Electric utilities need a guard for the barrel lock on the cover of a ringless meter socket. That cover holds the meter in place, so whoever opens it can reach both the meter and live wiring. The utility already has its own barrel locks, keys, seals and a bracket inside the box. It lacks a strong seat for the lock in the cover, and a way to shield and seal the keyhole.

An installer fits the guard on site, with the cover open, in an existing round knockout. The utility then shuts the cover, pushes its lock through the guard into the bracket, shields the keyhole and threads a seal. Nobody should reach the keyhole afterwards without cutting the seal or visibly breaking something. The guard stays outdoors for years in sun, rain and frost. It carries no load current, but exposed metal must be earthed through the cover.

| Subject | Target or limit |
|---|---|
| Volume | 50,000 a year |
| Cover | 22.2 mm hole in painted steel sheet, 1.2 to 2.0 mm thick |
| Barrel lock | Shank 10.2 mm; head up to 14.4 mm across and 9 mm long |
| Seal | Flat hasp up to 1.0 x 7 mm, passed straight across |
| Height outside the cover, closed | 20 mm at most |
| Reach inward from the cover's outer face | 18 mm at most |
| Free space round the hole, inside | 32 mm diameter |
| Prying pull between cover and lock | 2,000 N without yielding |
| Closing or opening the keyhole shield | 5 to 30 N by hand |
| Attack from outside | File and hacksaw skate on exposed load-bearing faces |
| Fitting | Common hand tools; not removable with the cover locked |
| Earthing | Through the cover's paint, no separate wire |
| Temperature | -30 to 60 °C |

**Design reasoning**

## What a thief pulls on

The main load is a bar under the cover's edge. The cover pushes outward on the guard while the lock, held by the bracket, pulls inward. The guard therefore needs a flange outside the sheet, a shoulder under the lock's head, and a neck between them that takes 2,000 N in tension. If the bar works at one side, the neck also bends.

This load path has a useful result. The lock's head sits outside its shoulder, so it stops the guard from coming out. The fastening to the cover only has to hold the guard while the cover is open, stop it rattling, and earth it.

## Fitting a 9 mm lock head under a 20 mm limit

The lock's head, the keyhole shield and the seal passage lie one behind the other. Together they need 21.5 mm from the guard's rim to the lock seat. The main choice is where the cover crosses that stack.

| Question | Option | Result |
|---|---|---|
| Lock seat | Level with the cover's outer face | 21.5 + 4.3 mm of cap = 25.8 mm outside; over the limit |
| | **Inside the threaded neck** | 17.2 mm outside, 15.8 mm inward |
| Fastening | Sleeve flared over behind the sheet | Needs a press on site |
| | **Thread and toothed conduit locknut** | Needs no press; the teeth cut the paint |
| Keyhole shield | Screwed cap | Lining up its windows can take half a turn back. At 1 mm pitch that lifts it 0.5 mm and cuts a 1.3 mm passage to 0.8 mm |
| | **Snapped cap that turns freely** | Lines up at any angle without lifting |

## A neck between the knockout and the lock

The hole is made for 1/2 in conduit, so I use that trade's 1/2-14 straight pipe thread and a stock locknut. The thread is 20.8 mm across and passes the 22.2 mm hole with 0.7 mm a side. Inside it, a 15 mm pocket gives the largest lock head 0.3 mm a side. The wall left under the thread's root is (18.5 - 15) / 2 = 1.75 mm.

- **Straight pull:** π/4 x (18.5² - 15²) = 92 mm², and 2,000 / 92 = 22 MPa.
- **Pull at one edge of the flange:** 2,000 N x 12.5 mm = 25 N m. On a section modulus of about 353 mm³ that is 71 MPa, or 93 MPa with the straight pull added. Even soft, without the gain from cold drawing, this steel yields at about 200 MPa, over twice that.
- **Lock seat:** the flat between the bore's chamfer (12.1 mm) and the corner radius (14.0 mm) is 39 mm², so an even load on all of it presses with 51 MPa. A 14.4 mm head reaches the flat only if its edge is broken by about 0.2 mm; a sharp edge touches the corner radius first.

The 11.5 mm bore leaves the shank 0.65 mm a side to find the bracket.

The flange is 25.4 mm across. Its flat face overlaps the hole by 1.4 mm a side when centred. A 0.4 mm radius at its root, ending at 21.6 mm, keeps it within 0.3 mm of centre.

Next to the flange is an unthreaded collar 0.5 mm high. It is shorter than the thinnest sheet. Behind it is a 2 mm wide vee where the threading tool runs out. The vee is only about 0.8 mm deep, and its 45 degree far side leads the sheet's edge up onto the collar. That side also stops the nut's flat front, 0.95 mm from the flange. On the thinnest sheet the nut therefore has 1.2 - 0.95 = 0.25 mm to spare even when its teeth are flat. The 18.4 mm nose lies just under the thread's root and guides the nut on.

## A head that gives no grip

Outside the flange a 45 degree cone runs up to a round head of 18.6 mm without flats, so pliers and chisels find little hold. If someone does turn the body loose from its nut, the lock still traps it.

The cone also makes room for the cap's groove. The head's wall is 0.95 mm, and a 0.5 mm groove there would leave 0.45 mm. Started 8.5 mm below the rim, the groove lies within the cone and flange. Measured radially, it leaves at least 1.7 mm of wall at its full diameter and about 1.35 mm at its upper end.

## A cap that must be broken or unsealed

The cap has a hollow skirt 12 mm long, which ends 0.5 mm above the largest lock head. Two beads measure 17.4 mm over their crests and must pass a 16.7 mm mouth, so each is pressed in 0.35 mm. The skirt goes oval and springs round again in the 17.7 mm groove. Treated as a thin ring, it strains by 1.07 x 0.7 x 0.79 / 7.53² = 1.0%. Polypropylene takes that; a steel skirt would stay bent.

The bead crests are 1.9 mm long and the seal slots 1.8 mm wide, so the beads ride over the slots. Two windows in the skirt line up with the two slots and leave a straight passage of 1.3 x 8 mm. The hasp then pins the cap. A 0.3 mm shoulder seats on the rim and leaves a gap under the disc for a fingernail.

## Making 50,000 a year

| Piece | Material | Process | What it asks of the shape |
|---|---|---|---|
| Body | Free-cutting steel 10SPb20, the case-hardening relative of 11SMnPb30 | Turned and threaded from bar, counterbored in a second chucking, slotted, deburred, case-hardened, zinc plated and chromated | Round form, tool run-out behind the thread, straight slot floors, chamfered ends, open bore that drains the baths |
| Locknut | Zinc-plated low-carbon steel | Bought, 1/2-14 NPSL, UL 514B | The standard thread on the body |
| Cap | Grey UV-stabilised, impact-modified PP copolymer rated for -30 °C | Injection moulded, with two slides for shoulder, skirt, beads and windows | Draft, thin skirt, cored disc |

A die-cast zinc body would suit the volume, but a file cuts it easily. Hardened steel resists the file. The case must stay under a fifth of the head's wall, about 0.19 mm, so that a tough core remains.

## From bench to meter

In the factory the locknut is run onto the plated body from the nose, teeth toward the flange. The cap is pressed in and the set is packed.

On site the nut comes off, the body goes through the cover from outside with one seal slot facing down, and the nut is tightened behind it. The cover is shut, the cap pulled out and the lock inserted. The cap goes back in, is turned until its windows meet the slots, and is sealed.

## Check against the brief

| Target | Verdict |
|---|---|
| 50,000 a year | Met: bar turning and moulding suit it |
| 22.2 mm hole, 1.2 to 2.0 mm sheet | Met: 0.7 mm a side. With its teeth standing, the nut has 2.2 of its 2.4 mm of thread on full thread at 1.2 mm sheet, and all of it at 2.0 mm. Clamping 1.2 mm sheet with flattened teeth is to be tested |
| Lock 10.2 / 14.4 x 9 mm | Room met: 11.5 mm bore, 15 mm pocket, 0.5 mm above the head. Seating of a sharp-edged 14.4 mm head to be tested |
| Seal 1.0 x 7 mm | 1.3 x 8 mm with the cap home; to be tested at the limits of cap play |
| 20 mm outside | Met: 17.2 mm |
| 18 mm inward | Met: 15.8 mm |
| 32 mm inside | Met: 28.7 mm over the nut's lugs |
| 2,000 N | Neck met, 93 MPa nominal against a yield of about 200 MPa, with the pull at one edge; flange edge, and seat under a tilted or sharp-edged lock, to be tested |
| 5 to 30 N on the cap | About 20 N each way estimated for plain PP, less for the softer copolymer; to be tested, as is a fingernail's hold in a gap only 0.35 mm deep |
| File and hacksaw | To be tested on hardened bodies |
| No reach to the keyhole without a trace | The seal pins the cap; forced opening to be tested |
| Hand tools; not removable when locked | Removal met: nut behind the cover, seat trapped by the lock. Fitting to be tested: pliers have (32 - 28.7) / 2 = 1.65 mm a side round the nut's lugs, and the smooth head must be held meanwhile. If it slips, the body needs a hold that the cap hides |
| Earthing | Teeth cut the paint; resistance to be tested |
| -30 to 60 °C | To be tested: plain PP turns brittle in frost and may crack when the cap is pulled, so the cap is an impact-modified PP copolymer rated for -30 °C. That is softer, so the snap force must be tested with it, at 60 °C too |
| Years outdoors | Not shown: the zinc's thickness and the PP's UV grade must be set, then proved by corrosion and weathering tests |

These weak spots stay open:

- **Cap play.** The beads press on the groove by only 0.03 mm. Scatter between pieces can remove that and leave a few tenths of end play, though the catch still holds. The installer presses the cap home while threading the seal. Play and tolerances must still be added up; if they leave under 1.0 mm for the hasp, the windows must reach lower.
- **Overdriven nut.** The soft nut flattens onto the sheet. On 1.2 mm sheet that leaves about 1.4 mm of its thread on full thread. If its bore binds on the vee's far side before it grips the sheet, the guard's metal has no sure earth. That sets the collar's height: at 0.7 mm the nut would stop 1.15 mm from the flange, with only 0.05 mm to spare, and at 0.5 mm it has 0.25 mm. The radius at the collar's root is 0.4 mm so that it fits on the collar; the price is a flange that centres within (22.2 - 20.8) / 2 - 0.4 = 0.3 mm. Before release the earth must be measured on 1.2 mm sheet with overdriven nuts; if one binds first, the collar and its radius must shrink.
- **Lock fit.** Barrel locks follow no public standard. A head over 15 mm will not reach the seat, and the shank must be long enough to reach the bracket past the 7.2 mm floor under the seat. The utility has yet to give that length.
- **Water.** The cap sheds rain, but slots and thread are not watertight. Water could reach live wiring, so one seal slot must face down: it cuts through the mouth's lowest line, and water would have to stand (16.7 - 15) / 2 = 0.85 mm above that line to enter the lock's pocket. Before release a spray test must show that live parts stay dry.

The spray test and the earth test on thin sheet still hold up the guard's release.

design.py (build123d, millimetres) builds the pieces and their assembly, and ends with product, the parts list, where each made piece names the folder of its shop programs. Its other words: bodies: what moves as one, the first standing still; joins: how the copies of a body hold; joints: a tree, each at 0 in the pose drawn; holds_by: the pair that keeps a setting, or hand, or load; stops: copies that meet at the end of a range; order: each copy with the way it comes from, and how far; show: about six seconds of the product at work; stands: false if it is held, hung or bolted down; mounted: what a wall, door or bench holds; comes_out: pulls right out; part_of: the larger machine; yearly: how many are made in a year; spec: the ratings, loads, sizes and flows of such a product; turn: leaves its place by turning; lead: screwed in along its way; tools: tool points with their payload; tolerances: datums, sizes and fits that matter, by piece.

FILE: design.py
"""Barrel lock guard for the cover of a ringless meter socket: body, conduit locknut and sealing cap."""
from math import radians, sqrt, tan

from build123d import *


# Thread: 1/2-14 NPSM on the body and NPSL in the locknut, for the 22.2 knockout of 1/2 in conduit
PITCH, THREAD_ANGLE, ROOT_FLAT = 25.4 / 14, 60, 0.25
THREAD_D, ROOT_D = 20.8, 18.5
NUT_BORE, NUT_ROOT_D = 19.3, 21.5
GROOVE_Z, BODY_TURNS, NUT_TURNS = 2.6, 7, 4  # the body's groove passes +X at this height

# Body, from the end of the nose
BODY_L = 28.7
NOSE_D, NOSE_L = 18.4, 3.9
COLLAR_H, COLLAR_R = 0.5, 0.4  # unthreaded; the radius at its root centres the seated flange in the knockout
RELIEF_W = 2  # a shallow vee, whose far side leads the cover up onto the collar
FLANGE_D, FLANGE_Z, RIM_H = 25.4, 15.8, 1.4
HEAD_D, HEAD_L = 18.6, 8.1
BORE_D, BORE_CHAMFER = 11.5, 0.3
MOUTH_D = 16.7  # takes the cap
CATCH_D, CATCH_DEPTH, CATCH_W, CATCH_ANGLE = 17.7, 8.5, 3.3, 30  # groove for the cap's beads, inside the thick cone
POCKET_D, POCKET_DEPTH = 15, 21.5  # for a barrel lock with a shank of 10.2 and a head up to 14.4 x 9
SLOT_W, SLOT_Z, SLOT_FLOOR = 1.8, 24.7, 7.3  # for the hasp of a meter seal
EDGE, CORNER_R = 0.2, 0.5

# Stock locknut for 1/2 in conduit, from its back
NUT_H, BACK_D, DISH_R, ROLL_R = 3, 21.4, 38, 0.5  # the back is domed, and its rim rounded by the die
RING_D, LUGS_D, LUGS = 25.8, 28.7, 6
LUG_W, LUG_FLANK, LUG_R = 6.8, 15, 0.7
TOOTH_D, TOOTH_SLOPE, TOOTH_SKEW, TOOTH_T = 26, 35, 18, 2  # each lug's trailing corner is bent up along a tangent of this circle
SINK_D, SINK_ANGLE = 21, 140  # countersink in the back
NUT_CHAMFER = 0.3  # in the flat front
NUT_Z, NUT_TURN = 11.3, -73

# Cap, from the shoulder that seats on the body's rim
CAP_D, CAP_H, CAP_EDGE = 18.5, 4.3, 0.3
SHOULDER_D, SHOULDER_H = 17.8, 0.3  # shuts the mouth and leaves a gap under the disc for a fingernail
SKIRT_D, SKIRT_DRAFT, DRAFT = 16.2, 1, 0.5
SKIRT_L, ROOM_D, CROWN_T, CROWN_R = 12, 14.3, 1.2, 0.6
WINDOW_L, WINDOW_H, WINDOW_Z = 8, 1.4, -3.7
BEAD_D, BEAD_L, BEAD_ARC, BEAD_LEAD = 17.4, 1.9, 15, 25  # the crest is too long to drop into a seal slot
BEAD_PRELOAD = 0.03  # each bead's flank presses on the groove's and draws the cap onto the rim
CAP_TURN = 22

THREAD_CHAMFER = (THREAD_D - NOSE_D) / 2
COLLAR_Z = FLANGE_Z - COLLAR_H
RELIEF_Z = COLLAR_Z - RELIEF_W / 2  # the thread ends here
CONE_Z = BODY_L - HEAD_L
CATCH_Z = BODY_L - CATCH_DEPTH
CATCH_RAMP = (CATCH_D - MOUTH_D) / 2 / tan(radians(CATCH_ANGLE))
POCKET_Z = CATCH_Z - CATCH_W - (CATCH_D - POCKET_D) / 2
SEAT_Z = BODY_L - POCKET_DEPTH
BEAD_Z = -CATCH_DEPTH - ((BEAD_D - MOUTH_D) / 2 - BEAD_PRELOAD) / tan(radians(CATCH_ANGLE))  # top of the crest
NUT_GROOVE_Z = (GROOVE_Z + PITCH * (0.5 + NUT_TURN / 360) - NUT_Z) % PITCH - 2 * PITCH  # it faces the body's ridge


def thread_turn(root_d, mouth_d):
    """One turn of the right-hand groove."""
    mouth = ROOT_FLAT + abs(mouth_d - root_d) * tan(radians(THREAD_ANGLE / 2))
    with BuildPart() as turn:
        with BuildSketch(Plane.XZ):
            Polygon((root_d / 2, -ROOT_FLAT / 2), (mouth_d / 2, -mouth / 2), (mouth_d / 2, mouth / 2), (root_d / 2, ROOT_FLAT / 2), align=None)
        sweep(path=Edge.make_helix(PITCH, PITCH, root_d / 2), is_frenet=True)
    return turn.part


def rims(builder, *places):
    """The round edges at these (diameter, height) places."""
    circles = builder.edges().filter_by(GeomType.CIRCLE)
    return [e for e in circles for d, z in places if abs(2 * e.radius - d) + abs(e.arc_center.Z - z) < 0.01]


def make_body():
    groove = thread_turn(ROOT_D, THREAD_D + 0.1)
    with BuildPart() as body:
        # Nose, thread blank, relief, collar, flange, cone and head
        with BuildSketch(Plane.XZ):
            Polygon((0, 0), (NOSE_D / 2, 0), (NOSE_D / 2, NOSE_L), (THREAD_D / 2, NOSE_L + THREAD_CHAMFER),
                    (THREAD_D / 2, COLLAR_Z - RELIEF_W), ((THREAD_D - RELIEF_W) / 2, RELIEF_Z), (THREAD_D / 2, COLLAR_Z),
                    (THREAD_D / 2, FLANGE_Z), (FLANGE_D / 2, FLANGE_Z), (FLANGE_D / 2, FLANGE_Z + RIM_H),
                    (HEAD_D / 2, CONE_Z), (HEAD_D / 2, BODY_L), (0, BODY_L), align=None)
        revolve()
        # Bore and mouth
        with BuildSketch(Plane.XZ):
            Polygon((0, 0), (BORE_D / 2, 0), (BORE_D / 2, SEAT_Z), (POCKET_D / 2, SEAT_Z), (POCKET_D / 2, POCKET_Z),
                    (CATCH_D / 2, CATCH_Z - CATCH_W), (CATCH_D / 2, CATCH_Z - CATCH_RAMP), (MOUTH_D / 2, CATCH_Z),
                    (MOUTH_D / 2, BODY_L), (0, BODY_L), align=None)
        revolve(mode=Mode.SUBTRACT)
        chamfer(rims(body, (NOSE_D, 0), (FLANGE_D, FLANGE_Z), (HEAD_D, BODY_L), (MOUTH_D, BODY_L)), EDGE)
        chamfer(rims(body, (BORE_D, 0), (BORE_D, SEAT_Z)), BORE_CHAMFER)
        fillet(rims(body, (THREAD_D - RELIEF_W, RELIEF_Z), (HEAD_D, CONE_Z), (POCKET_D, SEAT_Z)), CORNER_R)
        fillet(rims(body, (THREAD_D, FLANGE_Z)), COLLAR_R)
        # Thread, turn by turn from its end in the relief
        for k in range(1, BODY_TURNS + 1):
            with Locations(Location((0, 0, RELIEF_Z - k * PITCH), (0, 0, (RELIEF_Z - GROOVE_Z) / PITCH * 360))):
                add(groove, mode=Mode.SUBTRACT)
        # Two sawn seal slots
        with BuildSketch(Plane.XY.offset(SLOT_Z)):
            with GridLocations(0, 2 * SLOT_FLOOR + HEAD_D, 1, 2):
                Rectangle(HEAD_D, HEAD_D)
        extrude(amount=SLOT_W / 2, both=True, mode=Mode.SUBTRACT)
    return body.part


def tooth_form(floor, crease):
    """All that lies above a flat floor and above the six slopes of the teeth, which cross their circle at the height of the crease."""
    with BuildPart() as form:
        with BuildSketch(Plane.XY.offset(floor)):
            RegularPolygon(TOOTH_D / 2 - (crease - floor) / tan(radians(TOOTH_SLOPE)), LUGS, major_radius=False, rotation=180 / LUGS - TOOTH_SKEW)
        extrude(amount=3 * NUT_H, taper=TOOTH_SLOPE - 90)
    return form.part


def make_locknut():
    back, front = tooth_form(-1, NUT_H - TOOTH_T), tooth_form(NUT_H, NUT_H)
    groove = thread_turn(NUT_ROOT_D, NUT_BORE - 0.1)
    with BuildPart() as nut:
        # Ring with its lugs
        with BuildSketch() as outline:
            with PolarLocations(sqrt(RING_D**2 - LUG_W**2) / 2, LUGS):
                Trapezoid(LUG_W, LUGS_D - RING_D, 90 - LUG_FLANK, rotation=-90, align=(Align.CENTER, Align.MIN))
            Circle(LUGS_D / 2, mode=Mode.INTERSECT)
            Circle(RING_D / 2)
            fillet([v for v in outline.vertices() if abs(v.Y) > 0.01], LUG_R)
        extrude(amount=2 * NUT_H)
        # Flat front, domed back and teeth
        add(front, mode=Mode.SUBTRACT)
        with Locations((0, 0, sqrt(DISH_R**2 - (BACK_D / 2) ** 2))):
            Sphere(DISH_R, rotation=(0, 0, 180 / LUGS), mode=Mode.INTERSECT)
        fillet(nut.faces().filter_by(GeomType.SPHERE)[0].outer_wire().edges(), ROLL_R)
        add(back, mode=Mode.INTERSECT)
        # Thread
        with Locations(Rotation(X=180)):
            CounterSinkHole(NUT_BORE / 2, SINK_D / 2, counter_sink_angle=SINK_ANGLE)
        chamfer(rims(nut, (NUT_BORE, NUT_H)), NUT_CHAMFER)
        for k in range(NUT_TURNS):
            with Locations((0, 0, NUT_GROOVE_Z + k * PITCH)):
                add(groove, mode=Mode.SUBTRACT)
    return nut.part


def cap_room():
    """The hollow of the cap."""
    with BuildPart() as room:
        with BuildSketch(Plane.XY.offset(-SKIRT_L)):
            Circle(ROOM_D / 2)
        extrude(amount=SKIRT_L + CAP_H - CROWN_T, taper=DRAFT)
        fillet(room.edges().sort_by(Axis.Z)[-1], CROWN_R)
    return room.part


def make_cap():
    room = cap_room()
    root, crest = (SKIRT_D + ROOM_D) / 4, BEAD_D / 2
    with BuildPart() as cap:
        # Disc, shoulder and skirt
        with BuildSketch(Plane.XY.offset(SHOULDER_H)):
            Circle(CAP_D / 2)
        extrude(amount=CAP_H - SHOULDER_H, taper=DRAFT)
        Cylinder(SHOULDER_D / 2, SHOULDER_H, align=(Align.CENTER, Align.CENTER, Align.MIN))
        with BuildSketch():
            Circle(SKIRT_D / 2)
        extrude(amount=-SKIRT_L, taper=SKIRT_DRAFT)
        fillet([cap.edges().sort_by(Axis.Z)[-1], *rims(cap, (SKIRT_D, 0))], CAP_EDGE)
        # Two beads: they press the skirt oval on the way in, and it springs round again in the body's groove
        for side in (0, 180):
            with BuildSketch(Plane.XZ.rotated((0, 0, side - BEAD_ARC / 2))):
                Polygon((crest, BEAD_Z - BEAD_L), (crest, BEAD_Z), (root, BEAD_Z + (crest - root) / tan(radians(CATCH_ANGLE))), (root, -SKIRT_L),
                        (crest - (SKIRT_L + BEAD_Z - BEAD_L) * tan(radians(BEAD_LEAD)), -SKIRT_L), align=None)
            revolve(revolution_arc=BEAD_ARC)
        add(room, mode=Mode.SUBTRACT)
        # Two seal windows
        with Locations((0, 0, WINDOW_Z)):
            Box(WINDOW_L, CAP_D, WINDOW_H, mode=Mode.SUBTRACT)
    return cap.part


if __name__ == "__main__":
    assembly = Compound(children=[
        Location((0, 0, 0)) * make_body(),  # Body-1
        Location((0, 0, NUT_Z), (0, 0, NUT_TURN)) * make_locknut(),  # Locknut-1
        Location((0, 0, BODY_L), (0, 0, CAP_TURN)) * make_cap(),  # Cap-1
    ])

NUT_HOME = (COLLAR_Z - (THREAD_D - NUT_BORE) / 2 + NUT_CHAMFER - NUT_Z - NUT_H) / PITCH * 360  # on the collar's cone; a cover stops it sooner
NUT_OFF = -6 * 360
CAP_OUT = SKIRT_L + 3
ON_SEAT = [(BORE_D + POCKET_D) / 4, 0, SEAT_Z]

product = {
    "name": "Barrel lock guard for a meter socket",
    "yearly": 50000,
    "part_of": "ringless meter socket",
    "stands": False,
    "mounted": ["Body-1"],
    "pieces": {
        "Body": {"folder": "body", "material": "free-cutting steel 10SPb20", "finish": "brass-coloured zinc chromate"},
        "Locknut": {"bought": "conduit locknut 1/2 in, 1/2-14 NPSL, zinc-plated low-carbon steel, UL 514B", "material": "steel", "finish": "zinc steel", "grams": 5},
        "Cap": {"folder": "cap", "material": "PP impact copolymer", "finish": "#a09b98 plastic"},
    },
    "bodies": {"guard": ["Body-1"], "nut": ["Locknut-1"], "cap": ["Cap-1"]},
    "joins": [["Cap-1", "Body-1", "snap"]],  # about 20 N in and out in plain PP, less in the softer copolymer
    "joints": [
        {"name": "nut", "type": "screw", "on": "guard", "moves": "nut", "at": [0, 0, NUT_Z], "axis": [0, 0, 1], "pitch": PITCH,
         "range": [NUT_OFF, NUT_HOME], "comes_out": True},
        # The cap turns all round without a stop; in service the seal's hasp also pins it
        {"name": "cap", "type": "turn-slide", "on": "guard", "moves": "cap", "at": [0, 0, BODY_L], "axis": [0, 0, 1],
         "range": {"slide": [0, CAP_OUT], "turn": [-180, 180]}, "comes_out": True, "holds_by": ["Cap-1", "Body-1"]},
    ],
    "stops": [
        {"joint": "nut", "at": NUT_HOME, "between": ["Locknut-1", "Body-1"]},
        {"joint": "cap.slide", "at": 0, "between": ["Cap-1", "Body-1"]},
    ],
    "order": [
        {"put": ["Body-1"]},
        {"put": ["Locknut-1"], "from": [0, 0, -1], "travel": FLANGE_Z, "lead": PITCH, "at": [0, 0, 0]},
        {"put": ["Cap-1"], "from": [0, 0, 1], "travel": CAP_OUT},
    ],
    "show": [
        {"move": {"nut": -1440}, "seconds": 1.2},
        {"move": {"nut": 0}, "seconds": 1.4},
        {"move": {"cap.slide": CAP_OUT}, "seconds": 1},
        {"move": {"cap.slide": 0}, "seconds": 1.2},
        {"move": {"cap.turn": -CAP_TURN}, "seconds": 1.2},
    ],
    # At these limits, after plating, each bead catches by 0.3 to 0.45 and clears the groove's floor
    "tolerances": {
        "Body": {"general": "ISO 2768-mK", "datums": [[(THREAD_D + FLANGE_D) / 4, 0, FLANGE_Z], [MOUTH_D / 2, 0, SLOT_Z]],
                 "features": [{"at": [MOUTH_D / 2, 0, SLOT_Z], "size": "H11"}, {"at": [CATCH_D / 2, 0, CATCH_Z - CATCH_W / 2], "size": "H11"},
                              {"at": [POCKET_D / 2, 0, (SEAT_Z + POCKET_Z) / 2], "size": "H11"}, {"at": ON_SEAT, "place": 0.15}]},
        "Cap": {"datums": [[(MOUTH_D + SHOULDER_D) / 4, 0, 0]], "features": [{"at": [BEAD_D / 2, 0, BEAD_Z - BEAD_L / 2], "size": [0, 0.17]}]},
    },
    # The guard carries no load current, so it has no volts, amps or fault current of its own
    "spec": {
        "size": [LUGS_D, LUGS_D, BODY_L + CAP_H], "grams": 35, "watts_lost": 0, "use": "outdoor", "celsius": [-30, 60],
        "mates": [["Body-1", "1/2 in conduit knockout", [0, 0, FLANGE_Z], [0, 0, -1]], ["Body-1", "barrel lock seat", [0, 0, SEAT_Z], [0, 0, 1]]],
        "swap": {"pull": [0, 0, 1], "grip": "Body-1", "release": "cut the seal, pull the cap, draw the lock, take off the cover, unscrew the locknut",
                 "live": False, "tools": True},
        # Assumed loads: a pry on the lock, which the whole seat bears, and the nut's tightening against the cover
        "loads": [{"on": "Body-1", "newtons": 2000, "way": [0, 0, -1], "at": ON_SEAT}, {"joint": "nut", "newton_metres": 10}],
    },
}
